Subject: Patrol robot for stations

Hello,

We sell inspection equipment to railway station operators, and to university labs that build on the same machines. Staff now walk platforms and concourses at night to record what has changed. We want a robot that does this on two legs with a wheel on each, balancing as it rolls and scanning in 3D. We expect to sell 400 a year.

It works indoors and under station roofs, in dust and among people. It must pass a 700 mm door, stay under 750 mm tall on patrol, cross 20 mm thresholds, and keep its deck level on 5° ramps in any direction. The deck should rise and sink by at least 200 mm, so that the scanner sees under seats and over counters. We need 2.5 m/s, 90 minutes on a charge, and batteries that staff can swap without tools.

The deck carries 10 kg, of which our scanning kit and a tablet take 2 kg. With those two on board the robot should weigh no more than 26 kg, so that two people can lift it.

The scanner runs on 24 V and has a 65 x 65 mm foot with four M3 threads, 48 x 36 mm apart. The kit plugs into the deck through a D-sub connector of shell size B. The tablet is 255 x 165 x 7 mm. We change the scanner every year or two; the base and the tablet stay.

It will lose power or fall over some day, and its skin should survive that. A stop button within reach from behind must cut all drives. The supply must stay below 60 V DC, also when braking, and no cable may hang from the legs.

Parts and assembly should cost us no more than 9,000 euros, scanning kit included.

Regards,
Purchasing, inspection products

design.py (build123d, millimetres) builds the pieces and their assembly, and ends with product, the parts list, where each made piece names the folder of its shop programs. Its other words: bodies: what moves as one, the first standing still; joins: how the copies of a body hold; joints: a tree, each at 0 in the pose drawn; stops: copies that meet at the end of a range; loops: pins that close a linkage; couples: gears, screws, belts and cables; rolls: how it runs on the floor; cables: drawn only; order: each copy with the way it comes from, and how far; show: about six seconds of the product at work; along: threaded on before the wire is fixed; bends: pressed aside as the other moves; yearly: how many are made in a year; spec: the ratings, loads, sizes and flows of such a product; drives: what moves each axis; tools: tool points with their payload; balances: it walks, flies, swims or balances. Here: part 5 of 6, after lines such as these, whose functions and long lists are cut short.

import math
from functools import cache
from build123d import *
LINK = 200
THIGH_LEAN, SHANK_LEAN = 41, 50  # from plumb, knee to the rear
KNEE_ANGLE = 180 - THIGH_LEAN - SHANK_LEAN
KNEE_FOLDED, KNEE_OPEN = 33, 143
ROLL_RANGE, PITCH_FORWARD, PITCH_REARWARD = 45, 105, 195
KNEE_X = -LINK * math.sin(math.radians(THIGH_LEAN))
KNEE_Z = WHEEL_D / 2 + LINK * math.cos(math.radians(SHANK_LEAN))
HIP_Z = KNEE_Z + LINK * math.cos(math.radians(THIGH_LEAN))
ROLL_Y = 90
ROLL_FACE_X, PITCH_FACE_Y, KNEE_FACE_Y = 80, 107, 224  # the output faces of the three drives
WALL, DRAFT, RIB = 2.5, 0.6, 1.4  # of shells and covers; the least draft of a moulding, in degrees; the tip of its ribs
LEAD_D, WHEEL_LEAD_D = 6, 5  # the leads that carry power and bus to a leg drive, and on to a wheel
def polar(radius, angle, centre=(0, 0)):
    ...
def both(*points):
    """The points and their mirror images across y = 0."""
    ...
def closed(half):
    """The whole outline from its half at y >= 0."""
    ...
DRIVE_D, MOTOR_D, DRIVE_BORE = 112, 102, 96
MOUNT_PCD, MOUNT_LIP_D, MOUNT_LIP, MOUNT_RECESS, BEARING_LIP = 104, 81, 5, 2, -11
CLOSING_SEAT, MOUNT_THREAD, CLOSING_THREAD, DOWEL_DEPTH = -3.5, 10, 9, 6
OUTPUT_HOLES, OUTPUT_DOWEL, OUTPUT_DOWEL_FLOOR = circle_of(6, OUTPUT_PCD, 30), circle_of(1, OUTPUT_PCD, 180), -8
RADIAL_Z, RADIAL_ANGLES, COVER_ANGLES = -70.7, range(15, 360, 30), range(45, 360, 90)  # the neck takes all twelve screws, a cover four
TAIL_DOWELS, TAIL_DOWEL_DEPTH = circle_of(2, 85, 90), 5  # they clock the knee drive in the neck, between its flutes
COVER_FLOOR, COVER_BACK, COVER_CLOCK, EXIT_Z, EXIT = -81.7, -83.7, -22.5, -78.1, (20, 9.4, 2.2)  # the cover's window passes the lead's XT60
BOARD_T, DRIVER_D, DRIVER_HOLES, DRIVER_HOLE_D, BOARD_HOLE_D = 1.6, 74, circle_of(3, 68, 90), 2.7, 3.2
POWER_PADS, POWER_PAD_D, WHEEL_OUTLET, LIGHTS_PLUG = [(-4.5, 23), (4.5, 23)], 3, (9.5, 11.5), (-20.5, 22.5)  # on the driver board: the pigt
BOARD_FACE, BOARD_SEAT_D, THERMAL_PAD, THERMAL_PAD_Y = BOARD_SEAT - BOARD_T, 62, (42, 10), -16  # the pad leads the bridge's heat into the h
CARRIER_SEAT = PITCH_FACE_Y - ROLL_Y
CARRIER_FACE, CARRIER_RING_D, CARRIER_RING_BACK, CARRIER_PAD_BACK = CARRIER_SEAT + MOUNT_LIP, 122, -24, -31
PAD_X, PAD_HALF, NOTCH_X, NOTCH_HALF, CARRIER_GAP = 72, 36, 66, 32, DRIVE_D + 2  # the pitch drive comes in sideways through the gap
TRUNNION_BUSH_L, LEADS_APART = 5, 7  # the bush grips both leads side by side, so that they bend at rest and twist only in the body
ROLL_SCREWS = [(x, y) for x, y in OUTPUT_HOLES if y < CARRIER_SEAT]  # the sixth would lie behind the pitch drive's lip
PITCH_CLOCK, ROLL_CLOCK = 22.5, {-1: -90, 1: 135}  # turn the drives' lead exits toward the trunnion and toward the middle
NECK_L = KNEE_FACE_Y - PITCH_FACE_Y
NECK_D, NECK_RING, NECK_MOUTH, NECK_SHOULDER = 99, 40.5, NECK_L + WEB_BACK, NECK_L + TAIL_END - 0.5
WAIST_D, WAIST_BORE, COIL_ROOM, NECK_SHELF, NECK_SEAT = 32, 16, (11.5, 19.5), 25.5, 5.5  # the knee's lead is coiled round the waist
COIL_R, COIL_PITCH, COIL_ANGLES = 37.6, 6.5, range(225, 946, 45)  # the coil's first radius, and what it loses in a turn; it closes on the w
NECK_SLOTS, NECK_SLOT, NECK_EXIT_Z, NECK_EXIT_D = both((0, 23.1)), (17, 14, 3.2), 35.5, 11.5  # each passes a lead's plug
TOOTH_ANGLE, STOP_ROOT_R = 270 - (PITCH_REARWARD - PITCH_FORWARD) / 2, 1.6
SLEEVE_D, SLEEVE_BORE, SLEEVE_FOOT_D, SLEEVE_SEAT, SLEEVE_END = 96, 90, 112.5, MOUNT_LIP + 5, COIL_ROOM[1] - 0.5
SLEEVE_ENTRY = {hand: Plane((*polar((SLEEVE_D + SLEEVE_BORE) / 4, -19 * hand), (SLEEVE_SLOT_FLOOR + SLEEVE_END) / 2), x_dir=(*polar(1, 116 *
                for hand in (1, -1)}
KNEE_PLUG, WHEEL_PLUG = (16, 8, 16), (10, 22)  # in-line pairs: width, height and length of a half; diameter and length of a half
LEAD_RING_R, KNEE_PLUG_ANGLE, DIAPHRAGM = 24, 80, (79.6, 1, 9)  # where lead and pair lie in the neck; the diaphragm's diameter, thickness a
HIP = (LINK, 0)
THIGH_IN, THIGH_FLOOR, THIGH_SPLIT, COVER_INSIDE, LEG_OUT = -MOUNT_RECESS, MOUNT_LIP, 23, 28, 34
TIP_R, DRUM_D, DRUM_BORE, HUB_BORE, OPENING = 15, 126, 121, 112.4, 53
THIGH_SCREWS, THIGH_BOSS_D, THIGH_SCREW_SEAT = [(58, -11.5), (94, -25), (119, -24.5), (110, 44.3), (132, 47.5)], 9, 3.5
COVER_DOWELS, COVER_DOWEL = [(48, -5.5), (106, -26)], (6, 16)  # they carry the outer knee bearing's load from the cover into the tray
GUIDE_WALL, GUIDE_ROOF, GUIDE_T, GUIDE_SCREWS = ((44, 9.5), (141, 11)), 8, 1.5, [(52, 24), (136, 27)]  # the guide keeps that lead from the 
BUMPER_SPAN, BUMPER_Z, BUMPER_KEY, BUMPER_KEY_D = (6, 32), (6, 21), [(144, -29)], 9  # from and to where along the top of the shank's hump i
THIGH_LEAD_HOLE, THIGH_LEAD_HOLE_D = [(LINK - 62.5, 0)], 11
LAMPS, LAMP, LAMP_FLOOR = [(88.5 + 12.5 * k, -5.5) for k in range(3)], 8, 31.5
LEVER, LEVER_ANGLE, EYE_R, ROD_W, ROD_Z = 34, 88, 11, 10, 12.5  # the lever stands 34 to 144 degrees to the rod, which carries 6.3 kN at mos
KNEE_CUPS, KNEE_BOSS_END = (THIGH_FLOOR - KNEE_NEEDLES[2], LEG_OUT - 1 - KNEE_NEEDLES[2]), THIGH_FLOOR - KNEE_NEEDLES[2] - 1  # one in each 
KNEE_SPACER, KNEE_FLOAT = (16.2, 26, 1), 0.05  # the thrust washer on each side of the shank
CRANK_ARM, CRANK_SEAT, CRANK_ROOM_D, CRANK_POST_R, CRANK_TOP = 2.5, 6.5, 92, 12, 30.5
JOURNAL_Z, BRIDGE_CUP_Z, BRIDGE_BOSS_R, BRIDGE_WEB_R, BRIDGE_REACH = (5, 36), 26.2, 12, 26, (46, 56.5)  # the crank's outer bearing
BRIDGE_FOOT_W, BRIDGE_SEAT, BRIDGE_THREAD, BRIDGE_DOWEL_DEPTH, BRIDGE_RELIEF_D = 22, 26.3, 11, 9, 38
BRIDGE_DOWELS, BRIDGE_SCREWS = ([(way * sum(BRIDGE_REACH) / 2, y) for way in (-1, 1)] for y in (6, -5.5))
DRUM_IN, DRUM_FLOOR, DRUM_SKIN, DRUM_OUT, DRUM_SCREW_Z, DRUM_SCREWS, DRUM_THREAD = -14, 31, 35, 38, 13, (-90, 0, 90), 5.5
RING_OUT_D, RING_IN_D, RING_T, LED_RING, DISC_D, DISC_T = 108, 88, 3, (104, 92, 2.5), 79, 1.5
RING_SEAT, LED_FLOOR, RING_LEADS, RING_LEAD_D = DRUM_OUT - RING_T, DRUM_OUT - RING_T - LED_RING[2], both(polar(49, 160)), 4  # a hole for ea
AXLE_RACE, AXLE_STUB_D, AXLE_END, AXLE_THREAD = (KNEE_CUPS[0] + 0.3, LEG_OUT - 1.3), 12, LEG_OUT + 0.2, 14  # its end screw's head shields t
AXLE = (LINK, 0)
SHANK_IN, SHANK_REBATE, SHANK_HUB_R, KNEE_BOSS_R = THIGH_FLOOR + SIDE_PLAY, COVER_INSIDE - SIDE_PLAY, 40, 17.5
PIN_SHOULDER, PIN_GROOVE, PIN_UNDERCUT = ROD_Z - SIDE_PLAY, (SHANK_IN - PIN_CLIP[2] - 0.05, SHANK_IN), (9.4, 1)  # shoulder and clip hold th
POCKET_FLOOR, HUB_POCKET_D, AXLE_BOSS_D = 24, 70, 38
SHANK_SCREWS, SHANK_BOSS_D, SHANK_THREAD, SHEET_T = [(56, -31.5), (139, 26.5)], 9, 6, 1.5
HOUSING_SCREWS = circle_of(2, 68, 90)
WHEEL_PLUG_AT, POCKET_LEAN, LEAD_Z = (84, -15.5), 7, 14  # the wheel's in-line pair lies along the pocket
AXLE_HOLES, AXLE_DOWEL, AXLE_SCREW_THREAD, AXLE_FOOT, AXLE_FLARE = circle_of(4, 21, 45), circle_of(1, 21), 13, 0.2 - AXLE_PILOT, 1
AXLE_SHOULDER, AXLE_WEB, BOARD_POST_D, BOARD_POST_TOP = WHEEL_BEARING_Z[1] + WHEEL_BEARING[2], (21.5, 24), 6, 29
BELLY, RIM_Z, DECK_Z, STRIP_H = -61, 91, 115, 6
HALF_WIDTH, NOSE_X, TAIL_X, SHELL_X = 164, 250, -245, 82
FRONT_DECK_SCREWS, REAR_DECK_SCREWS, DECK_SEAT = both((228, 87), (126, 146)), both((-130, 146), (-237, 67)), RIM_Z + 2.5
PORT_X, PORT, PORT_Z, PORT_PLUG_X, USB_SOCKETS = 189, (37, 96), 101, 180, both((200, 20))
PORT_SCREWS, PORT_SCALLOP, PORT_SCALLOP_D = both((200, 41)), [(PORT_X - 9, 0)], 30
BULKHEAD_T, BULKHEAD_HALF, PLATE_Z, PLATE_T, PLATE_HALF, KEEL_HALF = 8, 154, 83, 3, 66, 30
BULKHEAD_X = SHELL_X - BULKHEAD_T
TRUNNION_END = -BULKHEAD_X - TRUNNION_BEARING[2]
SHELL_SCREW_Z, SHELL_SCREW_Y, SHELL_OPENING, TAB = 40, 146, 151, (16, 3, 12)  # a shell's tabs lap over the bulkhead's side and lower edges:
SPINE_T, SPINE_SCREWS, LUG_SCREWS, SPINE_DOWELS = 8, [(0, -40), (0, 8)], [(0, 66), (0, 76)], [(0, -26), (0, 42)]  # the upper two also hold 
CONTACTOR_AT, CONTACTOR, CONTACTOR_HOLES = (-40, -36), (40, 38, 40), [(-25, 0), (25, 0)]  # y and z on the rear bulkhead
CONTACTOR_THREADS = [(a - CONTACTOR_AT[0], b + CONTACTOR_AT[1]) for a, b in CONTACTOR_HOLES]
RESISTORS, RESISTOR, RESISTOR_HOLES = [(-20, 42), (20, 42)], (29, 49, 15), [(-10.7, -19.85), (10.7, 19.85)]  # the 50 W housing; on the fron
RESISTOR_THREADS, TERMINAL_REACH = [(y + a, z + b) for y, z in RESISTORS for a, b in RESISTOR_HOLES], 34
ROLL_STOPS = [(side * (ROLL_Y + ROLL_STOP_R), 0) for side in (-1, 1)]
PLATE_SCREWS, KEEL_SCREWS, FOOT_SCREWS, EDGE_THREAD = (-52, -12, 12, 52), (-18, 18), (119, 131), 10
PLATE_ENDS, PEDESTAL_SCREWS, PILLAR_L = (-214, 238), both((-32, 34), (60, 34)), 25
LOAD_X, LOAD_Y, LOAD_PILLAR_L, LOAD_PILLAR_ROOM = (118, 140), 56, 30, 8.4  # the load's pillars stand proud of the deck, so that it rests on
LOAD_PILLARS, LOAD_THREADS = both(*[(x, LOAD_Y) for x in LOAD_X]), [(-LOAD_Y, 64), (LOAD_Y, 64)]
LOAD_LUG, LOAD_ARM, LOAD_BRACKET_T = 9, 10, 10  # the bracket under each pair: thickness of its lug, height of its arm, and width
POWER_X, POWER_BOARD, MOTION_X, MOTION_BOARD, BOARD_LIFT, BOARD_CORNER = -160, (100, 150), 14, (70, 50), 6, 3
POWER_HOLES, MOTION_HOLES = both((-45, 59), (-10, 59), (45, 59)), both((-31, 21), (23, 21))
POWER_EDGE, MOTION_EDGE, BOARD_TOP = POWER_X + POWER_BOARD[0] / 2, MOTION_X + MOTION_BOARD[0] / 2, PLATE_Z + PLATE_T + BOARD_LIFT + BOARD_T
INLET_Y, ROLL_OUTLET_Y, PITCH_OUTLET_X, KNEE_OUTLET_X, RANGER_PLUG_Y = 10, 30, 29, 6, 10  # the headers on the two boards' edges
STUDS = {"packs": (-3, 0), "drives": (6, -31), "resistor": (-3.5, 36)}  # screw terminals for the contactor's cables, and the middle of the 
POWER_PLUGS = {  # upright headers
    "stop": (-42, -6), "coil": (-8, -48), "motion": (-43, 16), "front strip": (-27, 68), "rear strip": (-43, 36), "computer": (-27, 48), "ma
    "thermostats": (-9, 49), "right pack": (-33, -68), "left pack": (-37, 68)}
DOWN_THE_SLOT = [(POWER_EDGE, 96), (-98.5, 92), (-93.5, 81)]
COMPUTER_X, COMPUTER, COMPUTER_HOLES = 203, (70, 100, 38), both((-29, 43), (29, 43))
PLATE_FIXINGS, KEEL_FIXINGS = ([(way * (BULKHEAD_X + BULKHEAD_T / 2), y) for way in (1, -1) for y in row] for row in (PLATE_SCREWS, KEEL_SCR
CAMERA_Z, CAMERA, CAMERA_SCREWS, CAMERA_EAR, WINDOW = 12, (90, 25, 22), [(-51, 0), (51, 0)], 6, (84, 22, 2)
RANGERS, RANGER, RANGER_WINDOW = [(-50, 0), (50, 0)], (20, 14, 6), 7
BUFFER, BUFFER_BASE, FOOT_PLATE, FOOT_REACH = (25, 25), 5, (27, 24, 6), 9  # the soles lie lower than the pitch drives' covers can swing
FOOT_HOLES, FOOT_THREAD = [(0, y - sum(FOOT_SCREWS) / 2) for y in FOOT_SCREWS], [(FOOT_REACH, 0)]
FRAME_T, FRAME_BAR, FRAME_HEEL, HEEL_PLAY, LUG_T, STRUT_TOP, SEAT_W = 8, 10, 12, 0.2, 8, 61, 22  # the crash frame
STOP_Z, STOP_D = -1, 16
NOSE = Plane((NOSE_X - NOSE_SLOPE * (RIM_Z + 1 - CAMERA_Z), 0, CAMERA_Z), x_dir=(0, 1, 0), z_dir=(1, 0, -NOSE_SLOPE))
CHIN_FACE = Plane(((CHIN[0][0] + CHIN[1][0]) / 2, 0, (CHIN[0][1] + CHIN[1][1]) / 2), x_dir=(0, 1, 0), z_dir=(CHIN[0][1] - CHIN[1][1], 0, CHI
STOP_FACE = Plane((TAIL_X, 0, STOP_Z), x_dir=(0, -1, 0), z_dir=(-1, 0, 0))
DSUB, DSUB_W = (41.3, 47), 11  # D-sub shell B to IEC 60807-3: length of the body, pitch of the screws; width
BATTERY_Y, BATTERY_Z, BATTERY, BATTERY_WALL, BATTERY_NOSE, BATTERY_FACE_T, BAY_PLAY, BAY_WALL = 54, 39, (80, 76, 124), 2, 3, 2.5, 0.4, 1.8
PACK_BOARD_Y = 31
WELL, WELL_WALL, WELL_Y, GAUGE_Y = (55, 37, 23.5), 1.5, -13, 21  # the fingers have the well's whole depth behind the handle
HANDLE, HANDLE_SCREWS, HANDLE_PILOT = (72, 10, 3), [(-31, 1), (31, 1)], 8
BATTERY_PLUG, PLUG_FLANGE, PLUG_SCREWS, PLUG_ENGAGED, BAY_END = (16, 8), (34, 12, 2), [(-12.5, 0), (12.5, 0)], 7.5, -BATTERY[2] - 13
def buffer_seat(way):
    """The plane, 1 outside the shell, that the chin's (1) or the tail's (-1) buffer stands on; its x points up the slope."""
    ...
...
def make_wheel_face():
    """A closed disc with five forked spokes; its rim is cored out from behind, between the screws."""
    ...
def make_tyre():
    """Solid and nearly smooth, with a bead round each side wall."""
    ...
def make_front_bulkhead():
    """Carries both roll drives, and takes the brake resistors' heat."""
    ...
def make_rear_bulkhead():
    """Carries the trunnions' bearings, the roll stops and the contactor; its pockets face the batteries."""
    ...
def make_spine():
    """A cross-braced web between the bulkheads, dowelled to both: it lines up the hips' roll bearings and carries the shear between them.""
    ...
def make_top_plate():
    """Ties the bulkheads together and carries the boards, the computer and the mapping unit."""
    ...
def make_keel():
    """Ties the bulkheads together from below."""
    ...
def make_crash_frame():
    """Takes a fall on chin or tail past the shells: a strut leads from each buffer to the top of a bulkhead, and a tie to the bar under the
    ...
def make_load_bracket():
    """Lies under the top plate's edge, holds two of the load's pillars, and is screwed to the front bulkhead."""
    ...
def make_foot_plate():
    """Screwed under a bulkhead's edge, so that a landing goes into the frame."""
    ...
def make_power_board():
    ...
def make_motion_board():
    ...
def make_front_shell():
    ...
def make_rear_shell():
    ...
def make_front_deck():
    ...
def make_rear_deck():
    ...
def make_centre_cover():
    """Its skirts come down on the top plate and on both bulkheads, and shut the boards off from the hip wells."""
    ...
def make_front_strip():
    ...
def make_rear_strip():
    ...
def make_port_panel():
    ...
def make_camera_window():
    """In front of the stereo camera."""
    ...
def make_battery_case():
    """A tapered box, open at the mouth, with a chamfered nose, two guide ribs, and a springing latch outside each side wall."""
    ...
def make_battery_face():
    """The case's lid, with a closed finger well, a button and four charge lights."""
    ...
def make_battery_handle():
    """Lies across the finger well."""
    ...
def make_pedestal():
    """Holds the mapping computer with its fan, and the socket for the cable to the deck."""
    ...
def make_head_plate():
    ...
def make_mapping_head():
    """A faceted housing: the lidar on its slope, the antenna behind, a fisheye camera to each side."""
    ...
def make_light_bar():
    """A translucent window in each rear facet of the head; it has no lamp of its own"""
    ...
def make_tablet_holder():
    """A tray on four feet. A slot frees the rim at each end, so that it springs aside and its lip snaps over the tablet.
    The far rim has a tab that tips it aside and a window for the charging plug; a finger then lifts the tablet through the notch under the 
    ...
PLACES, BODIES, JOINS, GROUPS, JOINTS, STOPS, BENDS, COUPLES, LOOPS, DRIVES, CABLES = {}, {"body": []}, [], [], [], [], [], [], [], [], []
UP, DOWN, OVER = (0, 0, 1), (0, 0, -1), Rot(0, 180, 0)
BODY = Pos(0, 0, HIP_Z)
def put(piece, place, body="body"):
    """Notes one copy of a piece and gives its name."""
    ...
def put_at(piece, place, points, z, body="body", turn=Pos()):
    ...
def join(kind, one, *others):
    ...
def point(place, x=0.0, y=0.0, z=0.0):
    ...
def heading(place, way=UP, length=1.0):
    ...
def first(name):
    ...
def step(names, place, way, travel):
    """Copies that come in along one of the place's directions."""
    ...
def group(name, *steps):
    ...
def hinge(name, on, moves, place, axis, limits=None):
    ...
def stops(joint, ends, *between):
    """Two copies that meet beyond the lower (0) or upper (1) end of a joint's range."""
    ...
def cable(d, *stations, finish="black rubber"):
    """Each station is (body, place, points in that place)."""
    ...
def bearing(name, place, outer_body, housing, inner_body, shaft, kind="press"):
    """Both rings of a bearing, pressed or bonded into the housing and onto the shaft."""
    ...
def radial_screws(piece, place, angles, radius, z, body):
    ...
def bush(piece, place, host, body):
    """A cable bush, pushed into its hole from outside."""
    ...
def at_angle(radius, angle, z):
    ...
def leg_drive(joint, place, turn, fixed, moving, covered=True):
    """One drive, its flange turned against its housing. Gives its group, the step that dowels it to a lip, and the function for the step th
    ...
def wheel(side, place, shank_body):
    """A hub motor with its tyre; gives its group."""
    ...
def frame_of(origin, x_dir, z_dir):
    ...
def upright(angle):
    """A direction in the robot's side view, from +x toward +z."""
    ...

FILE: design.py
def leg(side, out):
    """One leg; out is -1 on the right and 1 on the left. Gives the steps for its hip, its trunnion bearing, and the steps for all that follows."""
    hip, thigh_body, crank_body, rod_body, shank_body = (f"{side} {link}" for link in ("hip", "thigh", "crank", "rod", "shank"))
    hand, outward, along = -out, (0, out, 0), upright(90 - THIGH_LEAN)
    handed = lambda points: [(x, hand * y, *rest) for x, y, *rest in points]
    roll = frame_of((ROLL_FACE_X, out * ROLL_Y, HIP_Z), UP, (-1, 0, 0)) * Rot(0, 0, ROLL_CLOCK[out])
    carrier = frame_of((0, out * ROLL_Y, HIP_Z), (1, 0, 0), outward)
    pitch = carrier * Pos(0, 0, CARRIER_SEAT) * Rot(0, 0, PITCH_CLOCK)
    neck = frame_of((0, out * PITCH_FACE_Y, HIP_Z), along, outward)
    thigh = frame_of((KNEE_X, out * KNEE_FACE_Y, KNEE_Z), along, outward)
    knee_drive, shank = thigh * Pos(*HIP), thigh * Rot(0, 0, -hand * KNEE_ANGLE)
    crank, rod = knee_drive * Rot(0, 0, hand * LEVER_ANGLE), thigh * Pos(*polar(LEVER, hand * LEVER_ANGLE), ROD_Z)
    axle, knee_range = shank * Pos(*AXLE, LEG_OUT), [KNEE_FOLDED - KNEE_ANGLE, KNEE_OPEN - KNEE_ANGLE]

    hinge(side + " hip roll", "body", hip, carrier, [1, 0, 0], [-ROLL_RANGE, ROLL_RANGE])
    hinge(side + " hip pitch", hip, thigh_body, neck, [0, 1, 0], [-PITCH_FORWARD - THIGH_LEAN, PITCH_REARWARD - THIGH_LEAN])
    hinge(side + " knee", thigh_body, crank_body, knee_drive, [0, 1, 0], knee_range)  # the crank; the parallelogram turns the shank by the same angle
    hinge(side + " knee axle", thigh_body, shank_body, thigh, [0, 1, 0])
    hinge(side + " rod eye", crank_body, rod_body, rod * Pos(*HIP), [0, 1, 0])
    LOOPS.append({"between": [rod_body, shank_body], "at": point(rod), "axis": [0, 1, 0]})

    # the hip: roll drive, carrier, pitch drive and sleeve
    roll_drive, dowel_roll, bolt_roll = leg_drive(side + " hip roll", roll, 90 + 90 * out - ROLL_CLOCK[out], "body", hip)
    pitch_drive, dowel_pitch, bolt_pitch = leg_drive(side + " hip pitch", pitch, hand * (90 - THIGH_LEAN) - PITCH_CLOCK, hip, thigh_body)
    hip_carrier, across = put("Hip carrier", carrier, hip), carrier * Plane.YZ.location
    on_carrier = carrier * Pos(0, 0, CARRIER_SEAT) * Rot(0, 0, hand * TOOTH_ANGLE)
    sleeve, entries = put("Neck sleeve", on_carrier, hip), [on_carrier * SLEEVE_ENTRY[way].location for way in (hand, -hand)]
    hip_steps = [step(roll_drive, roll, DOWN, 20), dowel_roll, bolt_roll(BULKHEAD_T - MOUNT_RECESS), step(hip_carrier, roll, UP, 24),
                 step(put_at("Screw ISO4762 M5x22", across, ROLL_SCREWS, NOTCH_X, hip, OVER), across, DOWN, 170),
                 bush("Trunnion bush", across * Pos(0, 0, TRUNNION_END) * OVER, hip_carrier, hip),
                 {"put": [pitch_drive], "path": [[0, out * (CARRIER_RING_BACK - CARRIER_SEAT - 4.5), 0], [0, 0, 160]]}, dowel_pitch,
                 step(sleeve, carrier, UP, 10), bolt_pitch(SLEEVE_SEAT, 40)]
    trunnion_bearing = bearing("Trunnion bearing", across * Pos(0, 0, TRUNNION_END), "body", "Rear bulkhead-1", hip, None)

    # the linkage: shank, rod and crank
    shank_piece, knee_axle = put("Shank " + side, shank, shank_body), put("Knee axle", thigh, shank_body)
    rod_piece, cups = put("Rod", rod, rod_body), put_at("Rod needle cup", rod, [(0, 0), HIP], 0, rod_body)
    lever_pin, clip = put("Lever pin", rod * Pos(0, 0, -ROD_Z), shank_body), put("Lever pin clip", rod * Pos(0, 0, PIN_GROOVE[0] - ROD_Z), shank_body)
    skid = put("Skid", shank * Pos(0, 0, (SHANK_IN + LEG_OUT) / 2) * Rot(90 - 90 * hand, 0, 0), shank_body)
    crank_piece, crank_pin = put("Crank", crank, crank_body), put("Crank pin", crank * Pos(LEVER, 0), crank_body)
    join("press", rod_piece, *cups)
    join("press", shank_piece, knee_axle, lever_pin)
    crank_journal = put("Crank journal", crank, crank_body)
    join("press", crank_piece, crank_pin, crank_journal)
    join("snap", lever_pin, clip)
    join("glue", shank_piece, skid)
    linkage = group(side + " linkage", first(shank_piece), step(knee_axle, thigh, UP, 44),
                    step(group(rod_body, first(rod_piece), step(cups, thigh, UP, 12)), thigh, (0, hand, 0), 30), step(lever_pin, thigh, UP, 30),
                    step(clip, thigh, (-1, 0, 0), 16), step(crank_piece, crank, (-1, 0, 0), 40), step([crank_pin, crank_journal], thigh, UP, 36), step(skid, shank, (0, -hand, 0), 30))

    # the thigh's cover and the drum, with their lights
    cover, guard = put("Thigh cover " + side, thigh, thigh_body), put("Thigh guard " + side, thigh, thigh_body)
    lamps = thigh * Pos(*handed(LAMPS)[1], LAMP_FLOOR)
    lens, lamp_board = put("Lamp lens", lamps, thigh_body), put("Thigh lamp board", lamps, thigh_body)
    drum, led_ring = put("Hip drum", knee_drive, thigh_body), put("LED ring", knee_drive * Pos(0, 0, LED_FLOOR), thigh_body)
    light_ring, disc = put("Light ring", knee_drive * Pos(0, 0, RING_SEAT), thigh_body), put("Centre disc", knee_drive * Pos(0, 0, DRUM_OUT - DISC_T), thigh_body)
    inner_cup, outer_cup = (put("Knee needle cup", thigh * Pos(0, 0, z), thigh_body) for z in KNEE_CUPS)
    join("press", cover, outer_cup)
    join("glue", cover, guard, lens)
    join("glue", lens, lamp_board)
    join("glue", drum, led_ring, light_ring, disc)
    cover_group = group(side + " thigh cover", first(cover), step(outer_cup, thigh, DOWN, 16), step(lens, thigh, DOWN, 14), step(lamp_board, thigh, DOWN, 12))
    drum_group = group(side + " drum", first(drum), step(led_ring, thigh, UP, 8), step(light_ring, thigh, UP, 6), step(disc, thigh, UP, 4))

    # the leg as a whole
    drive, dowel_knee, bolt_knee = leg_drive(side + " knee", knee_drive, hand * LEVER_ANGLE, thigh_body, crank_body, covered=False)
    collar, thigh_piece = put("Drum collar", knee_drive, thigh_body), put("Thigh " + side, thigh, thigh_body)
    cover_dowels = put_at("Cover dowel", thigh, handed(COVER_DOWELS), THIGH_SPLIT - COVER_DOWEL[1] / 2, thigh_body)
    inner_washer, outer_washer = (put("Knee spacer", thigh * Pos(0, 0, z), thigh_body) for z in (THIGH_FLOOR, KNEE_CUPS[1] - KNEE_SPACER[2]))
    wheel_pair = shank * frame_of((*handed([WHEEL_PLUG_AT])[0], LEAD_Z), UP, (*polar(1, 180 + hand * POCKET_LEAN), 0))
    join("glue", next(name for name in BODIES[thigh_body] if name.startswith("Motor housing")), collar)
    across_hub = knee_drive * Rot(0, 0, 90 - 90 * hand)
    bridge, bridge_cup = put("Crank bridge", across_hub, thigh_body), put("Rod needle cup", knee_drive * Pos(0, 0, BRIDGE_CUP_Z), thigh_body)
    bridge_dowels = put_at("Cover dowel", across_hub, BRIDGE_DOWELS, THIGH_SPLIT - BRIDGE_DOWEL_DEPTH, thigh_body)
    bumper = put("Knee bumper", thigh * Pos(0, 0, BUMPER_Z[hand < 0]) * Rot(90 - 90 * hand, 0, 0), thigh_body)
    join("press", thigh_piece, inner_cup, *cover_dowels, *bridge_dowels)
    join("press", bridge, bridge_cup)
    join("glue", thigh_piece, bumper)
    BENDS.append([bumper, shank_piece])
    leg_group = group(
        side + " leg", first(thigh_piece), step(inner_cup, thigh, UP, 32), step(cover_dowels + bridge_dowels, thigh, UP, 12), step(bumper, thigh, UP, 20),
        step(put("Lead guide " + side, thigh, thigh_body), thigh, UP, 24),
        step(put_at("Screw ISO7380 M3x10", thigh, handed(GUIDE_SCREWS), GUIDE_ROOF + GUIDE_T, thigh_body), thigh, UP, 30),
        bush("Thigh bush", thigh * Pos(*THIGH_LEAD_HOLE[0], THIGH_IN) * OVER, thigh_piece, thigh_body),
        step(group(side + " knee unit", first(drive), dowel_knee), thigh, DOWN, 10), bolt_knee(MOUNT_LIP), step(inner_washer, thigh, UP, 20), step(linkage, thigh, UP, 40),
        step(put_at("Screw ISO4762 M5x16", crank, OUTPUT_HOLES, CRANK_SEAT, crank_body), thigh, UP, 46),
        step(group(side + " bridge", first(bridge), step(bridge_cup, thigh, UP, 12)), thigh, UP, 16),  # the drive's screws are tightened last, so that it centres on the bridge
        step(put_at("Screw ISO4762 M4x12", across_hub, BRIDGE_SCREWS, BRIDGE_SEAT, thigh_body), thigh, UP, 20), step(outer_washer, thigh, UP, 16), step(cover_group, thigh, UP, 16),
        step(put_at("Screw ISO4762 M3x25", thigh, handed(THIGH_SCREWS), THIGH_SCREW_SEAT, thigh_body, OVER), thigh, DOWN, 34),
        step(put("Screw ISO7380 M8x12", thigh * Pos(0, 0, AXLE_END), shank_body), thigh, UP, 16), step(drum_group, thigh, UP, 56),
        *radial_screws("Screw ISO10642 M3x6", knee_drive, DRUM_SCREWS, DRUM_D / 2, DRUM_SCREW_Z, thigh_body), step(guard, thigh, UP, 42), step(collar, thigh, DOWN, 90),
        step(wheel(side, axle, shank_body), thigh, UP, 10),
        step(put_at("Screw ISO4762 M4x16", axle, AXLE_HOLES, POCKET_FLOOR - LEG_OUT, shank_body, OVER), thigh, DOWN, 38),
        step([put("Wheel " + half, wheel_pair, shank_body) for half in ("socket", "plug")], thigh, DOWN, 24),
        step(put("Shank cover", shank * Pos(0, 0, SHANK_IN - SHEET_T / 2) * Rot(90 - 90 * hand, 0, 0) * Pos(0, 0, -SHEET_T / 2), shank_body), thigh, DOWN, 12),
        step(put("Hub housing", shank * Pos(*AXLE), shank_body), thigh, DOWN, 12),
        step(put_at("Screw ISO7380 M3x6", shank, [*handed(SHANK_SCREWS), *[(LINK + x, y) for x, y in HOUSING_SCREWS]], SHANK_IN - SHEET_T, shank_body, OVER), thigh, DOWN, 24))
    neck_piece, neck_dowels = put("Neck", neck, thigh_body), put_at("Dowel", neck, TAIL_DOWELS, NECK_SHOULDER - TAIL_DOWEL_DEPTH, thigh_body)
    diaphragm = put("Neck diaphragm", neck * Pos(0, 0, NECK_SHELF + DIAPHRAGM[1] / 2) * Rot(90 - 90 * hand, 0, 0) * Pos(0, 0, -DIAPHRAGM[1] / 2), thigh_body)
    knee_pair = neck * frame_of(at_angle(LEAD_RING_R, hand * KNEE_PLUG_ANGLE, NECK_EXIT_Z), at_angle(1, hand * KNEE_PLUG_ANGLE, 0),
                                at_angle(1, hand * (KNEE_PLUG_ANGLE - 90), 0))
    join("press", neck_piece, *neck_dowels)
    sleeve_clamps = [put("Sleeve clamp", entry, hip) for entry in entries]  # the other hand's slots are filled too, so that the coil meets no edge
    shelf_clamps = put_at("Shelf clamp", neck, NECK_SLOTS, (COIL_ROOM[1] + NECK_SHELF) / 2, thigh_body, Rot(0, 0, 180))
    join("glue", sleeve, *sleeve_clamps)
    join("press", neck_piece, *shelf_clamps)
    join("glue", neck_piece, diaphragm)
    leg_steps = [step(group(side + " neck", first(neck_piece), step(neck_dowels, neck, UP, 22)), neck, UP, 30),
                 bush("Neck bush", neck * radial(180, NECK_EXIT_Z).location * Pos(0, 0, NECK_D / 2), neck_piece, thigh_body),
                 step(put_at("Screw ISO4762 M5x16", neck, OUTPUT_HOLES, NECK_SEAT, thigh_body), neck, UP, 66),
                 *[step(clamp, entry, (-1, 0, 0), 8) for clamp, entry in zip(sleeve_clamps, entries)], step(shelf_clamps, neck, UP, 30), step(diaphragm, neck, UP, 26),
                 step([put("Knee " + half, knee_pair, thigh_body) for half in ("socket", "plug")], neck, UP, 26), step(leg_group, neck, UP, 16),
                 *radial_screws("Screw ISO10642 M4x12", knee_drive, RADIAL_ANGLES, MOTOR_D / 2, RADIAL_Z, thigh_body)]

    stops(side + " hip roll", (0, 1), hip_carrier, f"Screw ISO4762 M8x10-{1 if out > 0 else 2}")
    stops(side + " hip pitch", (0, 1), neck_piece, sleeve)
    stops(side + " knee", (0, 1), thigh_piece, shank_piece)
    leg_cables(side, out, roll, carrier, neck, thigh, shank, knee_pair, wheel_pair)
    return hip_steps, trunnion_bearing, leg_steps

def leg_cables(side, out, roll, carrier, neck, thigh, shank, knee_pair, wheel_pair):
    """The leads of one leg, from the power board to the wheel."""
    hand, hip, thigh_body, shank_body = -out, side + " hip", side + " thigh", side + " shank"
    sided, handed = (lambda *points: [(x, out * y, z) for x, y, z in points]), (lambda *points: [(x, hand * y, z) for x, y, z in points])
    round_the_neck = lambda *points: [at_angle(radius, hand * angle, z) for radius, angle, z in points]
    pitch, knee, axle = carrier * Pos(0, 0, CARRIER_SEAT) * Rot(0, 0, PITCH_CLOCK), thigh * Pos(*HIP), shank * Pos(*AXLE, LEG_OUT)
    pads, side_edge, outlet_z = (0, POWER_PADS[0][1], BOARD_FACE - LEAD_D / 2), POWER_BOARD[1] / 2, BOARD_TOP + 4.2
    at_cover = lambda radius: at_angle(radius, 180 + COVER_CLOCK, EXIT_Z)
    into_cover = [at_cover(49), (-32.5, 14, -77.5), (-14, 18, -74), pads]
    in_bush = lambda way: (TRUNNION_END + TRUNNION_BUSH_L / 2, way * LEADS_APART / 2, 0)
    sleeve_clamp = carrier * Pos(0, 0, CARRIER_SEAT) * Rot(0, 0, hand * TOOTH_ANGLE) * SLEEVE_ENTRY[hand].location

    # to the roll drive
    cable(LEAD_D, ("body", BODY, sided((POWER_EDGE, ROLL_OUTLET_Y, outlet_z), (-86, 32, 96), (-62, 40, 93), (-32, 48, 91), (40, 48, 91), (78, 44, 93), (105, 39, 90),
                                       (126, 31, 80), (144, 22, 58), (155, 23, 36))), ("body", roll, [at_cover(56), *into_cover]))
    # to the pitch drive: it twists in its long run through the body, and bends at rest beyond the trunnion's bush
    cable(LEAD_D, ("body", BODY, sided((POWER_X + PITCH_OUTLET_X, side_edge, outlet_z), (-130, 92, 94), (-123, 108.5, 82), (-109.5, 115, 57), (-105, 112, 33.5),
                                       (-102.5, 97.5, 15.5), (-92.5, 91, 7.5))),
          (hip, carrier, handed(in_bush(1), (-67, 4, -5), (-61, 5.5, -14), (-60.5, 7, -25), (-64.5, 5.5, -39), (-61.5, 2.5, -52.5))), (hip, pitch, into_cover))
    # to the knee drive: through the trunnion and the sleeve's clamp, in a flat coil that winds up and down round the neck's waist, and through the shelf's clamp to its socket
    coil = [(-38.5, -0.5, 15), *[at_angle(COIL_R - COIL_PITCH * (angle - COIL_ANGLES[0]) / 360, angle, 15) for angle in COIL_ANGLES], (-8.5, -22, 16.5)]
    cable(LEAD_D, ("body", BODY, sided((POWER_X + KNEE_OUTLET_X, side_edge, outlet_z), (-153, 92.5, 97.5), (-143.5, 111, 84), (-124.5, 121, 57.5), (-107, 119.5, 31.5),
                                       (-104.5, 106, 8), (-95.5, 95, -0.5))),
          (hip, carrier, handed(in_bush(-1), (-69, -3.5, 3.5), (-63, -4, 11), (-61, -5, 19.5), (-59, -10.5, 27.5), (-52, -16.3, 31.5))), (hip, sleeve_clamp, [(0, 0, 0)]),
          (thigh_body, neck, handed(*coil, (*NECK_SLOTS[0], (COIL_ROOM[1] + NECK_SHELF) / 2), (8, -20.5, 31), (21, -14, 34.5), (30.5, 1.5, 34), (26, 15, 35))),
          (thigh_body, knee_pair, [(0, 0, KNEE_PLUG[2])]))
    slack = [(27, 225, 35.5), (27, 270, 39), (27, 315, 42), (25, 0, 43), (22.5, 45, 44)] if hand > 0 else [(29, 210, 37), (28, 240, 43)]
    cable(LEAD_D, (thigh_body, knee_pair, [(0, 0, -KNEE_PLUG[2] / 2)]), (thigh_body, neck, round_the_neck((26, 120, 35), (26, 150, 33.5), (27, 180, 33.5), *slack)), (thigh_body, knee, [pads]))
    # on to the wheel: through the duct, in a slack bow under the guide's roof, round the knee and along the shank to its socket; the wheel's pigtail comes through the axle
    in_duct = lambda y: [(-41, y, NECK_EXIT_Z - NECK_L), (-50, y, -82), (-55, y, -74), (-55.2, y, -56), (-60, y, -38), (-60.5, y, -14), (-62, y, 1)]
    cable(WHEEL_LEAD_D, (thigh_body, knee, [(-WHEEL_OUTLET[0], WHEEL_OUTLET[1], BOARD_FACE - 2.7), (2, 12, -71), (15, 5, -72), (16, -8, -73.5), (3, -14, -75),
                                            (-13, -7, -74.5), (-27, -1.3 * hand, -76), *in_duct(-1.3 * hand)]),
          (thigh_body, thigh, handed((133, -3.5, 13.5), (122.5, -7.5, 21), (107.5, -8, 18), (99.5, -2, 9), (93.5, 9.5, 5), (84, 15.5, 4.5), (69.5, 12.5, 4), (61, 6, 7.5),
                                     (49, 4.5, 14), (36, 2.5, 17.5), (26, -5, 18.5))),
          (shank_body, shank, handed((18.5, 12.5, 16.5), (21.5, 0.5, 14.5), (26, -10.5, 13), (41, -20.5, LEAD_Z), (52, -19.8, LEAD_Z))),
          (shank_body, wheel_pair, [(0, 0, WHEEL_PLUG[1])]))
    cable(WHEEL_LEAD_D, (shank_body, wheel_pair, [(0, 0, 8 - WHEEL_PLUG[1])]),
          (shank_body, shank, handed((106.5, -7.5, LEAD_Z), (131, 7.5, 13), (159.5, 10, 10.5), (181, 4, 8.5), (194, 1, 13))),
          (shank_body, axle, [(0, 0, -10), (0, 0, -3), (0, -2.4, 11), (0, 0.5, 21), (0, 8, 26.2), (0, POWER_PADS[0][1], BOARD_POST_TOP - WHEEL_LEAD_D / 2)]))
    # a pair of wires to the three lamps, and on to the light ring
    lamp_x, lamp_y, lamp_z = LAMPS[1][0] + 19, LAMPS[1][1], LAMP_FLOOR - 2.4
    for apart, finish in ((-0.7, "red plastic"), (0.7, "black plastic")):
        from_header = [(-LIGHTS_PLUG[0], LIGHTS_PLUG[1], -72.4), (8, 18, -76), (-14, 12, -75.5), (-30, 4 * hand, -77)]
        cable(1.3, (thigh_body, knee, [(x + apart, y, z) for x, y, z in [*from_header, *in_duct(2.6 * hand)]]),
              (thigh_body, thigh, handed((137 + apart, 3, 14), (130, apart, 25), (lamp_x, lamp_y + 2 + apart, lamp_z))), finish=finish)
        cable(1.3, (thigh_body, thigh, handed((lamp_x, lamp_y - 2 + apart, lamp_z), (130, apart - 8, 26), (143, apart - 14, 25.5), (151, apart - 16.5, 27),
                                              (LINK + RING_LEADS[0][0], RING_LEADS[0][1] + apart, LED_FLOOR))), finish=finish)


def body_cables():
    """The harness in the body and in the mapping unit; of it, only the payload cable shows."""
    lay = lambda d, *points: cable(d, ("body", BODY, points))
    down_at = lambda y: [(x, y, z) for x, z in DOWN_THE_SLOT]
    plug = lambda name, height=4.5: (POWER_X + POWER_PLUGS[name][0], POWER_PLUGS[name][1], BOARD_TOP + height)
    to_computer = lambda y: [(140, y, 88), (147, y, 77), (156, y, 70), (COMPUTER_X - 23, y, 68)]
    for side in (-1, 1):
        lay(7, *down_at(side * INLET_Y), (-96, side * 16, 64), (-96, side * 34, 47), (TAIL_X - BAY_END + 12.5, side * BATTERY_Y, BATTERY_Z))
        lay(3, (196.5, side * 24, 94), (170, side * 25, 93), (152, side * 26, 91), (144, side * 40, 80), (152, side * 34, 69), (COMPUTER_X - 23, side * 30, 68))
        lay(2, (MOTION_EDGE, side * RANGER_PLUG_Y, 95), (100, side * 8, 89), (122, side * 8, 66), (150, side * 8, 0), (180, side * 20, -34), (202, side * 40, -36))
        to_pack = [(-185, 76, 97), (-165, 81, 90), (-125, 76, 86), (-100, 68, 76), (-94, 59, 56), (-99, 58, 43)]
        lay(2, plug("left pack" if side > 0 else "right pack"), *[(x, side * y, z) for x, y, z in to_pack])
        pack = BODY * battery_place(side * BATTERY_Y).location
        cable(2, ("body", pack, [(0, PACK_BOARD_Y, -36), (0, PACK_BOARD_Y, -24), (0, 26, -13), (0, GAUGE_Y, -BATTERY_FACE_T - 3)]))
        cable(5, ("body", pack, [(0, PACK_BOARD_Y, -111), (0, 26, -115.5), (0, 15, -116.5), (0, BATTERY_PLUG[1] / 2, -116.8)]))
    switch_y, switch_top = CONTACTOR_AT[0], CONTACTOR_AT[1] + CONTACTOR[1] / 2
    stud = lambda name: (POWER_X + STUDS[name][0], STUDS[name][1], BOARD_TOP + 10)
    lay(7, stud("packs"), (-140, -8, 105), (-114, -19, 105.5), (-96, -21, 100), (-89, -21, 83), (-88.5, -22, 50), (-90, -27, 16), (-93, switch_y + 10, switch_top + 6))
    lay(7, stud("drives"), (-140, -29, 105), (-118, -31, 105.5), (-98, -39, 101), (-89, -40, 83), (-88.5, -41, 52), (-90, -47, 16), (-93, switch_y - 10, switch_top + 6))
    lay(2.5, plug("coil"), (-158, -45, 104), (-130, -44, 105), (-108, -45, 103), (-100, -46, 88), (-99, -47, 78), (-95, -62, 62), (-93, -68, 38), (-97, -60, 10),
        (-104, -48, -6), (-110, switch_y, switch_top))
    lay(3, plug("stop"), (-190, -9, 102), (-173, -11, 101), (-138, -1, 101), (-112, 0, 104), (-100, 0, 90), (-101, 2, 75), (-107, 7, 57), (-120, 7, 25), (-160, 9, 4), (-195, 5, 5),
        (TAIL_X + 26, 0, STOP_Z))
    lay(4, plug("motion"), (-195, 15, 102), (-170, 13, 106), (-135, 12, 105), (-110, 11, 105), (-80, 8, 102), (-50, 2, 97), (MOTION_X - MOTION_BOARD[0] / 2, 0, 95))
    # to the left resistor and its thermostat; links put the right resistor in parallel, and its thermostat in series
    (_, resistor_z), resistor_y, terminal_x, thermostat_x = RESISTORS[0], RESISTORS[1][0], SHELL_X + RESISTOR[2] / 2, SHELL_X + RESISTOR[2] + 5
    top, foot = (resistor_z + way * TERMINAL_REACH for way in (1, -1))
    lay(3.5, (-158, STUDS["resistor"][1], BOARD_TOP + 8), (-152, 27, 103), (-135, 21, 105), (-100, 24, 105), (-40, 24, 103), (60, 24, 104), (96, 23, 100), (98, 22, 87),
        (terminal_x, resistor_y, top + 1))
    lay(3.5, (-169, STUDS["resistor"][1], BOARD_TOP + 8), (-163, 25, 104), (-145, 17, 106), (-100, 19, 105), (-40, 19, 103), (60, 19, 104), (101, 17, 96), (116, 17, 66), (123, 19, 23),
        (109, 20, 4), (terminal_x, resistor_y, foot))
    for z in (top, foot):
        lay(3.5, *[(x, y, z) for x, y in closed([(terminal_x, resistor_y), (98, 12), (101, 0)])])
    lay(2, plug("thermostats"), (-161, 43, 103), (-140, 34, 107), (-100, 29, 105), (-40, 27, 107), (60, 27, 104), (97, 27, 95), (107, 26, 75), (thermostat_x, resistor_y + 2, resistor_z + 10))
    lay(2, *[(x, y, resistor_z - 8) for x, y in closed([(thermostat_x, resistor_y), (106, 11), (108, 0)])])
    lay(3, plug("computer", 7.2), (-183, 48, 105), (-165, 45, 106), (-115, 41, 105), (-80, 41, 101), (-32, 43, 97), (60, 43, 97), (110, 24, 96), *to_computer(12))
    lay(3, (MOTION_EDGE, 0, 95), (110, 0, 93), *to_computer(0))
    lay(4, plug("mapping unit", 7.2), (-183, -49, 105), (-165, -51, 106), (-115, -51, 105), (-80, -49, 101), (-32, -43, 97), (60, -43, 97), (120, -24, 97),
        (150, -12, 96), (PORT_PLUG_X - 5.5, -10, 95.3))
    lay(3, (PORT_PLUG_X - 5.5, -4, 95), (152, -5, 94.5), (142, -7, 84), (150, -10, 71), (COMPUTER_X - 23, -12, 68))
    lay(3, (COMPUTER_X - 10, 35, 68), (192, 50, 63), (192, 55, 42), (198, 42, 20), (210, 32, 13), (221.5, 30, CAMERA_Z + 1))
    lay(2, plug("front strip"), (-178, 62, 102), (-150, 57, 105), (-112, 56, 103), (-90, 59, 91), (-60, 59, 89), (60, 59, 88), (95, 60.5, 88), (129, 62.5, 88), (163, 60.5, 88), (200, 59, 88), (NOSE_X - 6, 59, RIM_Z - STRIP_H / 2))
    lay(2, plug("rear strip"), (-208, 35, 101), (-217, 29, 98), (-234, 12, 92), (-261, 0, RIM_Z - STRIP_H / 2))
    lay(7, (104.5, 34, SOCKET_Z), (105, 58, 131), (114, 86, 136), (141, 101, 138), (168, 87, 131), (179, 62, 120), (PORT_PLUG_X, 44, 117))
    lay(4, (76, 0, SOCKET_Z), (62, 0, 130), (HEAD_X + 22, 0, 133))
    lay(2, (HEAD_X + 22, 20, 134), (38, 30, 138), (HEAD_X + FAN[0] / 2, FAN_FACE.origin.Y - WALL - FAN[1] / 2, FAN_FACE.origin.Z))
    lidar_port, antenna_stud = tuple(LIDAR_FACE.origin), (ANTENNA_X, 0, HEAD_TOP - 10)
    lay(4, (HEAD_X + 22, 10, 135), (48, 9, 146), (40, 4, 172), (27, 0, 200), (26, 0, 226), lidar_port)
    lay(2, (HEAD_X - 22, 0, 134), (-16, 0, 142), (-10, 0, 170), (-10, 0, 196), (-25, 0, 226), antenna_stud)
    to_lamp = [(HEAD_X - 22, 8, 134), (-16, 8, 142), (-8, 8, 170), (-8, 8, 200), (-16, 6, 232), (-29, 3, 240), LAMP_FACE.offset(-STATUS_LAMP_L).origin]
    for apart, finish in ((-0.7, "red plastic"), (0.7, "black plastic")):
        cable(1.3, ("body", BODY, [(x, y + apart, z) for x, y, z in to_lamp]), finish=finish)
    lay(2, (HEAD_X + 10, -20, 134), (26, -27, 142), (33, -32, 160), (AERIAL_JACK[0], PEDESTAL_RECESS[2] - PEDESTAL_HALF + 8, AERIAL_JACK[1]))
    for side, face in zip((-1, 1), FISHEYE_FACES):
        lay(3, (HEAD_X - 10, side * 20, 134), (4, side * 26, 146), (10, side * 20, 170), (20, side * 8, 188), (30, side * 11, 203), tuple(face.offset(POD - 16).origin))


def battery(y):
    """One pack, and its socket in the shell."""
    place, length = BODY * battery_place(y).location, BATTERY[2]
    case, face, cells, plug, gauge, socket = (put(piece, place)
                                              for piece in ("Battery case", "Battery face", "Cell pack", "Battery plug", "Charge gauge", "Battery socket"))
    join("glue", case, face, cells)
    join("glue", face, gauge)
    join("snap", case, "Rear shell-1")
    name = "left battery" if y > 0 else "right battery"
    pack = group(name, first(case), step(plug, place, DOWN, 14),
                 step(put_at("Screw TAPPING 2.9x9.5", place, PLUG_SCREWS, -length - PLUG_FLANGE[2], turn=OVER), place, DOWN, 14), step(cells, place, UP, length + 5),
                 step(group(name + " face", first(face), step(gauge, place, DOWN, 26), step(put("Battery handle", place), place, UP, 6),
                            step(put_at("Screw TAPPING 2.9x9.5", place, HANDLE_SCREWS, HANDLE[2]), place, UP, 12)), place, UP, 28))
    return ([step(socket, place, UP, length + 30), step(put_at("Screw TAPPING 2.9x9.5", place, PLUG_SCREWS, BAY_END + PLUG_FLANGE[2]), place, UP, length + 30)],
            step(pack, place, UP, length + 30))


def plug_and_socket(name, place, way_out):
    """A D-sub pair on a panel whose face is the place; gives the steps for the socket, and those for the plug."""
    posts = both((0, DSUB[1] / 2))
    return ([{"put": [put(name + " socket", place)], "path": [heading(place, DOWN, 14), way_out]}, step(put_at("Jack post", place, posts, 0), place, UP, 12)],
            [step(put(name + " plug", place), place, UP, 20), step(put_at("Screw ISO7045 M3x5", place, posts, POST_L + 2), place, UP, 24)])


def board_on_spacers(piece, x, screws):
    place = BODY * Pos(x, 0, PLATE_Z + PLATE_T)
    return [step(put_at("Board spacer", place, screws, 0), BODY, UP, 10), step(put(piece, place * Pos(0, 0, BOARD_LIFT)), BODY, UP, 10),
            step(put_at("Screw ISO4762 M3x5", place, screws, BOARD_LIFT + BOARD_T), BODY, UP, 10)]


def mapping_unit():
    """Gives the steps that stand the pedestal and the head on the deck, and those that plug it in."""
    lidar, socket_face = BODY * LIDAR_FACE.location, BODY * SOCKET_FACE.location
    pedestal, head = put("Pedestal", BODY), put("Mapping head", BODY)
    jack_seat = BODY * frame_of((AERIAL_JACK[0], PEDESTAL_RECESS[2] - PEDESTAL_HALF, AERIAL_JACK[1]), (1, 0, 0), (0, -1, 0))
    jack, lamp = put("Aerial jack", jack_seat), put("Status lamp", BODY * LAMP_FACE.location)
    fisheyes = [(put("Fisheye camera", BODY * face.offset(POD).location), face.location) for face in FISHEYE_FACES]
    bars = [(put("Light bar", BODY * face.location), face.location) for face in LIGHT_BAR_FACES]
    join("glue", head, *[name for name, _ in fisheyes + bars])
    socket_steps, plug_steps = plug_and_socket("Pedestal", socket_face, [-20, 0, 80])
    head_group = group(
        "mapping head", first(head), step([put("Lidar", lidar), put("Lidar dome", lidar)], lidar, UP, 30),
        step(put_at("Screw ISO7380 M3x8", lidar, LIDAR_HOLES, -WALL, turn=OVER), lidar, DOWN, 12),
        step(lamp, LAMP_FACE.location, UP, 16), step(put("Status lamp nut", BODY * LAMP_FACE.offset(-WALL).location * OVER), LAMP_FACE.location, DOWN, 12),
        step(put("Antenna", BODY * Pos(ANTENNA_X, 0, HEAD_TOP)), BODY, UP, 16), step(put("Antenna nut", BODY * Pos(ANTENNA_X, 0, HEAD_TOP - WALL - 4)), BODY, DOWN, 12),
        *[step(name, face, UP, 20) for name, face in fisheyes + bars], step(put("Head plate", BODY * Pos(0, 0, PEDESTAL_TOP)), BODY, DOWN, 10),
        step(put_at("Screw TAPPING 2.9x13", BODY, HEAD_BASE_SCREWS, PEDESTAL_TOP, turn=OVER), BODY, DOWN, 16))
    fan_face = BODY * FAN_FACE.location
    return [step(group("pedestal", first(pedestal), *socket_steps, {"put": [put("Fan", fan_face)], "path": [[0, -20, 0], [0, 0, 70]]},
                       step(put_at("Screw TAPPING 2.9x9.5", fan_face, FAN_HOLES, 0), fan_face, UP, 16), step(jack, jack_seat, UP, 22),
                       step(put("Aerial jack nut", jack_seat * Pos(0, 0, -WALL) * OVER), jack_seat, DOWN, 10)), BODY, UP, 20),
            step(put_at("Screw ISO4762 M4x12", BODY, PEDESTAL_SCREWS, DECK_Z + WALL), BODY, UP, 84),
            step(put("Mapping computer", BODY * Pos(HEAD_X, 0, MAPPER_Z)), BODY, UP, 64),
            step(put_at("Screw TAPPING 2.9x9.5", BODY, MAPPER_FIXINGS, MAPPER_Z + BOARD_T), BODY, UP, 72), step(head_group, BODY, UP, 12),
            step(put_at("Screw TAPPING 2.9x16", BODY, HEAD_SCREWS, HEAD_Z), BODY, UP, 16), *plug_steps]

def robot():
    """All of it, in the order of assembly."""
    bulkheads = {way: BODY * frame_of((way * BULKHEAD_X, 0, 0), (0, way, 0), (way, 0, 0)) for way in (1, -1)}
    forward, rearward = (1, 0, 0), (-1, 0, 0)
    order = [first(put("Front bulkhead", bulkheads[1])), step(put_at("Brake resistor", bulkheads[1], RESISTORS, BULKHEAD_T), BODY, forward, 10),
             step(put_at("Screw ISO7380 M3x8", bulkheads[1], RESISTOR_THREADS, BULKHEAD_T + 2), BODY, forward, 26)]
    right, left = leg("right", -1), leg("left", 1)
    on_back = lambda y, z, height=0: bulkheads[-1] * Pos(-y, z, BULKHEAD_T + height)
    rear_bulkhead = group("rear bulkhead", first(put("Rear bulkhead", bulkheads[-1])), *[step(side[1], BODY, forward, 10) for side in (right, left)],
                          step(put_at("Screw ISO4762 M8x10", bulkheads[-1], ROLL_STOPS, 0, turn=OVER), BODY, forward, 14),
                          step(put("Contactor", on_back(*CONTACTOR_AT)), BODY, rearward, 10),
                          step(put_at("Screw ISO4762 M4x10", on_back(0, 0), CONTACTOR_THREADS, 3), BODY, rearward, 50))
    spine_piece, spine_dowels = put("Spine", BODY * Plane.XZ.location), {way: put_at("Dowel", bulkheads[way], SPINE_DOWELS, -DOWEL_DEPTH) for way in (1, -1)}
    join("press", spine_piece, *spine_dowels[1], *spine_dowels[-1])
    spine = group("spine", first(spine_piece), *[step(spine_dowels[way], bulkheads[way], UP, 10) for way in (1, -1)])
    spine_screws = lambda way: step(put_at("Screw ISO10642 M4x16", bulkheads[way], SPINE_SCREWS, BULKHEAD_T), bulkheads[way], UP, 20)
    computer = BODY * Pos(COMPUTER_X, 0, PLATE_Z)
    shelf = group("shelf", first(put("Top plate", BODY * Pos(0, 0, PLATE_Z))), step(put("Computer", computer), BODY, DOWN, 10),
                  step(put_at("Screw ISO7380 M3x8", computer, COMPUTER_HOLES, PLATE_T), BODY, UP, 10), *board_on_spacers("Power board", POWER_X, POWER_HOLES),
                  *board_on_spacers("Motion board", MOTION_X, MOTION_HOLES), step(put_at("Pillar", BODY, PEDESTAL_SCREWS, PLATE_Z + PLATE_T), BODY, UP, 12),
                  step(put_at("Pillar nut", BODY, PEDESTAL_SCREWS, PLATE_Z, turn=OVER), BODY, DOWN, 10),
                  step([put("Load bracket", BODY * Pos(0, y, 0)) for y in (-LOAD_Y, LOAD_Y)], BODY, DOWN, 10),
                  step(put_at("Load pillar", BODY, LOAD_PILLARS, PLATE_Z + PLATE_T), BODY, UP, 12))
    order += [*right[0], *left[0], step(spine, BODY, rearward, 10), spine_screws(1), step(rear_bulkhead, BODY, rearward, 14), spine_screws(-1), step(shelf, BODY, UP, 50),
              step(put_at("Screw ISO4762 M4x10", BODY, PLATE_FIXINGS, PLATE_Z + PLATE_T), BODY, UP, 14),
              step(put_at("Screw ISO4762 M4x16", bulkheads[1], LOAD_THREADS, BULKHEAD_T + LOAD_LUG), bulkheads[1], UP, 24),
              step(put("Keel", BODY * Pos(0, 0, BELLY - PLATE_T)), BODY, DOWN, 10),
              step(put_at("Screw ISO7380 M4x10", BODY, KEEL_FIXINGS, BELLY - PLATE_T, turn=OVER), BODY, DOWN, 14),
              step(put("Crash frame", BODY * FRAME_PLANE.location), BODY, DOWN, 170),
              *[step(put_at("Screw ISO4762 M4x25", bulkheads[way], LUG_SCREWS, BULKHEAD_T + LUG_T), bulkheads[way], UP, 30) for way in (1, -1)], *right[2], *left[2]]

    # the two shells
    front_shell, rear_shell = put("Front shell", BODY), put("Rear shell", BODY)
    nose, chin, stop = (BODY * face.location for face in (NOSE, CHIN_FACE, STOP_FACE))
    window, rangers = put("Camera window", nose * Pos(0, 0, 0.5 - WINDOW[2])), put_at("Ranger", chin, RANGERS, 0)
    batteries = [battery(y) for y in (-BATTERY_Y, BATTERY_Y)]
    filters = [put(f"Vent filter {hand}", BODY) for hand in ("right", "left")]
    join("glue", front_shell, window, *rangers, *filters)
    shells = {
        1: group("front shell", first(front_shell), *[step(pad, BODY, (0, inward, 0), 10) for pad, inward in zip(filters, (1, -1))], step(window, nose, UP, 6), step(rangers, chin, DOWN, 10), step(put("Stereo camera", nose), nose, DOWN, 16),
                 step(put_at("Screw ISO7380 M3x8", nose, CAMERA_SCREWS, 0), nose, UP, 12)),
        -1: group("rear shell", first(rear_shell), *[one for socket, _ in batteries for one in socket], step(put("Stop button", stop), stop, UP, 30),
                  step(put("Stop button nut", stop * Pos(0, 0, -WALL - 3)), stop, DOWN, 26))}
    for way, end, shell in ((1, "Front", front_shell), (-1, "Rear", rear_shell)):
        strip, leds = (put(f"{end} {piece}", BODY * Pos(0, 0, RIM_Z - STRIP_H)) for piece in ("strip", "LED strip"))
        join("glue", strip, shell, leds)
        screw_x = way * (SHELL_X - BULKHEAD_T / 2)
        sides = [BODY * frame_of((screw_x, side * (BULKHEAD_HALF + TAB[1]), SHELL_SCREW_Z), UP, (0, side, 0)) for side in (-1, 1)]
        order += [step(shells[way], BODY, (way, 0, 0), 200), *[step(put("Screw ISO7380 M4x10", spot), spot, UP, 14) for spot in sides],
                  step(put_at("Screw ISO7380 M4x10", BODY, both((screw_x, SHELL_SCREW_Y)), BELLY - TAB[1], turn=OVER), BODY, DOWN, 14),
                  step(group(end.lower() + " light", first(strip), step(leds, BODY, UP, 8)), BODY, UP, 24)]
        feet = [BODY * Pos(screw_x, side * sum(FOOT_SCREWS) / 2, BELLY - FOOT_PLATE[2]) * Rot(0, 0, 90 - 90 * way) for side in (-1, 1)]
        order += [step([put("Foot plate", foot) for foot in feet], BODY, DOWN, 10),
                  step([screw for foot in feet for screw in put_at("Screw ISO10642 M4x12", foot, FOOT_HOLES, 0, turn=OVER)], BODY, DOWN, 20)]
        for spot in (*[foot * Pos(*FOOT_THREAD[0]) * OVER for foot in feet], BODY * buffer_seat(way).location):
            order += [step(put("Buffer", spot), spot, UP, 10), step(put("Screw ISO4762 M4x10", spot * Pos(0, 0, BUFFER_BASE)), spot, UP, 34)]

    # the deck and what stands on it
    panel = BODY * Pos(0, 0, PORT_Z + SHEET_T)
    port_panel, usb = put("Port panel", BODY * Pos(PORT_X, 0, PORT_Z)), put_at("USB socket", panel, USB_SOCKETS, 0)
    join("glue", port_panel, *usb)
    socket_steps, plug_steps = plug_and_socket("Deck", panel * Pos(PORT_PLUG_X, 0), [0, 0, -10])
    front_deck = group("front deck", first(put("Front deck", BODY)), step(group("port panel", first(port_panel), *socket_steps, step(usb, BODY, DOWN, 6)), BODY, UP, 26),
                       step(put_at("Screw TAPPING 2.9x9.5", panel, PORT_SCREWS, 0), BODY, UP, 22))
    holder, tablet = put("Tablet holder", BODY), put("Tablet", BODY * Pos(TABLET_X, 0, TABLET_Z))
    join("snap", holder, tablet)
    order += [step(front_deck, BODY, UP, 30), step(put("Rear deck", BODY), BODY, UP, 30),
              step(put_at("Screw TAPPING 2.9x13", BODY, FRONT_DECK_SCREWS + REAR_DECK_SCREWS, DECK_SEAT), BODY, UP, 30),
              step(put("Centre cover", BODY), BODY, UP, 32), *mapping_unit(), *plug_steps, step(holder, BODY, UP, 20),
              step([*put_at("Screw TAPPING 2.9x9.5", BODY, HOLDER_FRONT_FEET, DECK_Z + WALL),
                    *put_at("Screw TAPPING 2.9x9.5", BODY, HOLDER_REAR_FEET, HOLDER_PAD_Z + WALL)], BODY, UP, 30),
              step(tablet, BODY, UP, 14), *[pack for _, pack in batteries]]
    body_cables()
    return [*GROUPS, *order]


ORDER = robot()


def copies(name, piece):
    return [place * piece for place in PLACES[name]]


if __name__ == "__main__":
    assembly = Compound(children=[
        *copies("Gear housing", make_gear_housing()),  # Gear housing
        *copies("Ring gear", make_ring_gear()),  # Ring gear
        *copies("Motor housing", make_motor_housing()),  # Motor housing
        *copies("End cover", make_end_cover()),  # End cover
        *copies("Output flange", make_output_flange()),  # Output flange
        *copies("Outer shim", make_outer_shim()),  # Outer shim
        *copies("Inner shim", make_inner_shim()),  # Inner shim
        *copies("Carrier plate", make_carrier_plate()),  # Carrier plate
        *copies("Planet", make_planet()),  # Planet
        *copies("Planet pinion", make_planet_pinion()),  # Planet pinion
        *copies("Sun", make_sun()),  # Sun
        *copies("Rotor frame", make_rotor_frame()),  # Rotor frame
        *copies("Driver board", make_driver_board()),  # Driver board
        *copies("Hip carrier", make_hip_carrier()),  # Hip carrier
        *copies("Neck", make_neck()),  # Neck
        *copies("Neck sleeve", make_neck_sleeve()),  # Neck sleeve
        *copies("Neck diaphragm", make_neck_diaphragm()),  # Neck diaphragm
        *copies("Sleeve clamp", make_sleeve_clamp()),  # Sleeve clamp
        *copies("Shelf clamp", make_shelf_clamp()),  # Shelf clamp
        *copies("Thigh right", make_thigh_right()),  # Thigh right
        *copies("Thigh left", make_thigh_left()),  # Thigh left
        *copies("Thigh cover right", make_thigh_cover_right()),  # Thigh cover right
        *copies("Thigh cover left", make_thigh_cover_left()),  # Thigh cover left
        *copies("Thigh guard right", make_thigh_guard_right()),  # Thigh guard right
        *copies("Thigh guard left", make_thigh_guard_left()),  # Thigh guard left
        *copies("Lamp lens", make_lamp_lens()),  # Lamp lens
        *copies("Hip drum", make_hip_drum()),  # Hip drum
        *copies("Light ring", make_light_ring()),  # Light ring
        *copies("Centre disc", make_centre_disc()),  # Centre disc
        *copies("Crank", make_crank()),  # Crank
        *copies("Crank pin", make_crank_pin()),  # Crank pin
        *copies("Crank journal", make_crank_journal()),  # Crank journal
        *copies("Crank bridge", make_crank_bridge()),  # Crank bridge
        *copies("Lever pin", make_lever_pin()),  # Lever pin
        *copies("Knee bumper", make_knee_bumper()),  # Knee bumper
        *copies("Lead guide right", make_lead_guide_right()),  # Lead guide right
        *copies("Lead guide left", make_lead_guide_left()),  # Lead guide left
        *copies("Rod", make_rod()),  # Rod
        *copies("Knee axle", make_knee_axle()),  # Knee axle
        *copies("Knee spacer", make_knee_spacer()),  # Knee spacer
        *copies("Shank right", make_shank_right()),  # Shank right
        *copies("Shank left", make_shank_left()),  # Shank left
        *copies("Shank cover", make_shank_cover()),  # Shank cover
        *copies("Hub housing", make_hub_housing()),  # Hub housing
        *copies("Skid", make_skid()),  # Skid
        *copies("Drum collar", make_drum_collar()),  # Drum collar
        *copies("Wheel hub", make_wheel_hub()),  # Wheel hub
        *copies("Wheel axle", make_wheel_axle()),  # Wheel axle
        *copies("Wheel spacer", make_wheel_spacer()),  # Wheel spacer
        *copies("Hub cover", make_hub_cover()),  # Hub cover
        *copies("Hub cap", make_hub_cap()),  # Hub cap
        *copies("Wheel face", make_wheel_face()),  # Wheel face
        *copies("Tyre", make_tyre()),  # Tyre
        *copies("Front bulkhead", make_front_bulkhead()),  # Front bulkhead
        *copies("Rear bulkhead", make_rear_bulkhead()),  # Rear bulkhead
        *copies("Spine", make_spine()),  # Spine
        *copies("Top plate", make_top_plate()),  # Top plate
        *copies("Keel", make_keel()),  # Keel
        *copies("Crash frame", make_crash_frame()),  # Crash frame
        *copies("Foot plate", make_foot_plate()),  # Foot plate
        *copies("Load bracket", make_load_bracket()),  # Load bracket
        *copies("Power board", make_power_board()),  # Power board
        *copies("Motion board", make_motion_board()),  # Motion board
        *copies("Front shell", make_front_shell()),  # Front shell
        *copies("Rear shell", make_rear_shell()),  # Rear shell
        *copies("Front deck", make_front_deck()),  # Front deck
        *copies("Rear deck", make_rear_deck()),  # Rear deck
        *copies("Centre cover", make_centre_cover()),  # Centre cover
        *copies("Front strip", make_front_strip()),  # Front strip
        *copies("Rear strip", make_rear_strip()),  # Rear strip
        *copies("Port panel", make_port_panel()),  # Port panel
        *copies("Camera window", make_camera_window()),  # Camera window
        *copies("Battery case", make_battery_case()),  # Battery case
        *copies("Battery face", make_battery_face()),  # Battery face
        *copies("Battery handle", make_battery_handle()),  # Battery handle
        *copies("Pedestal", make_pedestal()),  # Pedestal
        *copies("Head plate", make_head_plate()),  # Head plate
        *copies("Mapping head", make_mapping_head()),  # Mapping head
        *copies("Tablet holder", make_tablet_holder()),  # Tablet holder
        *copies("Light bar", make_light_bar()),  # Light bar
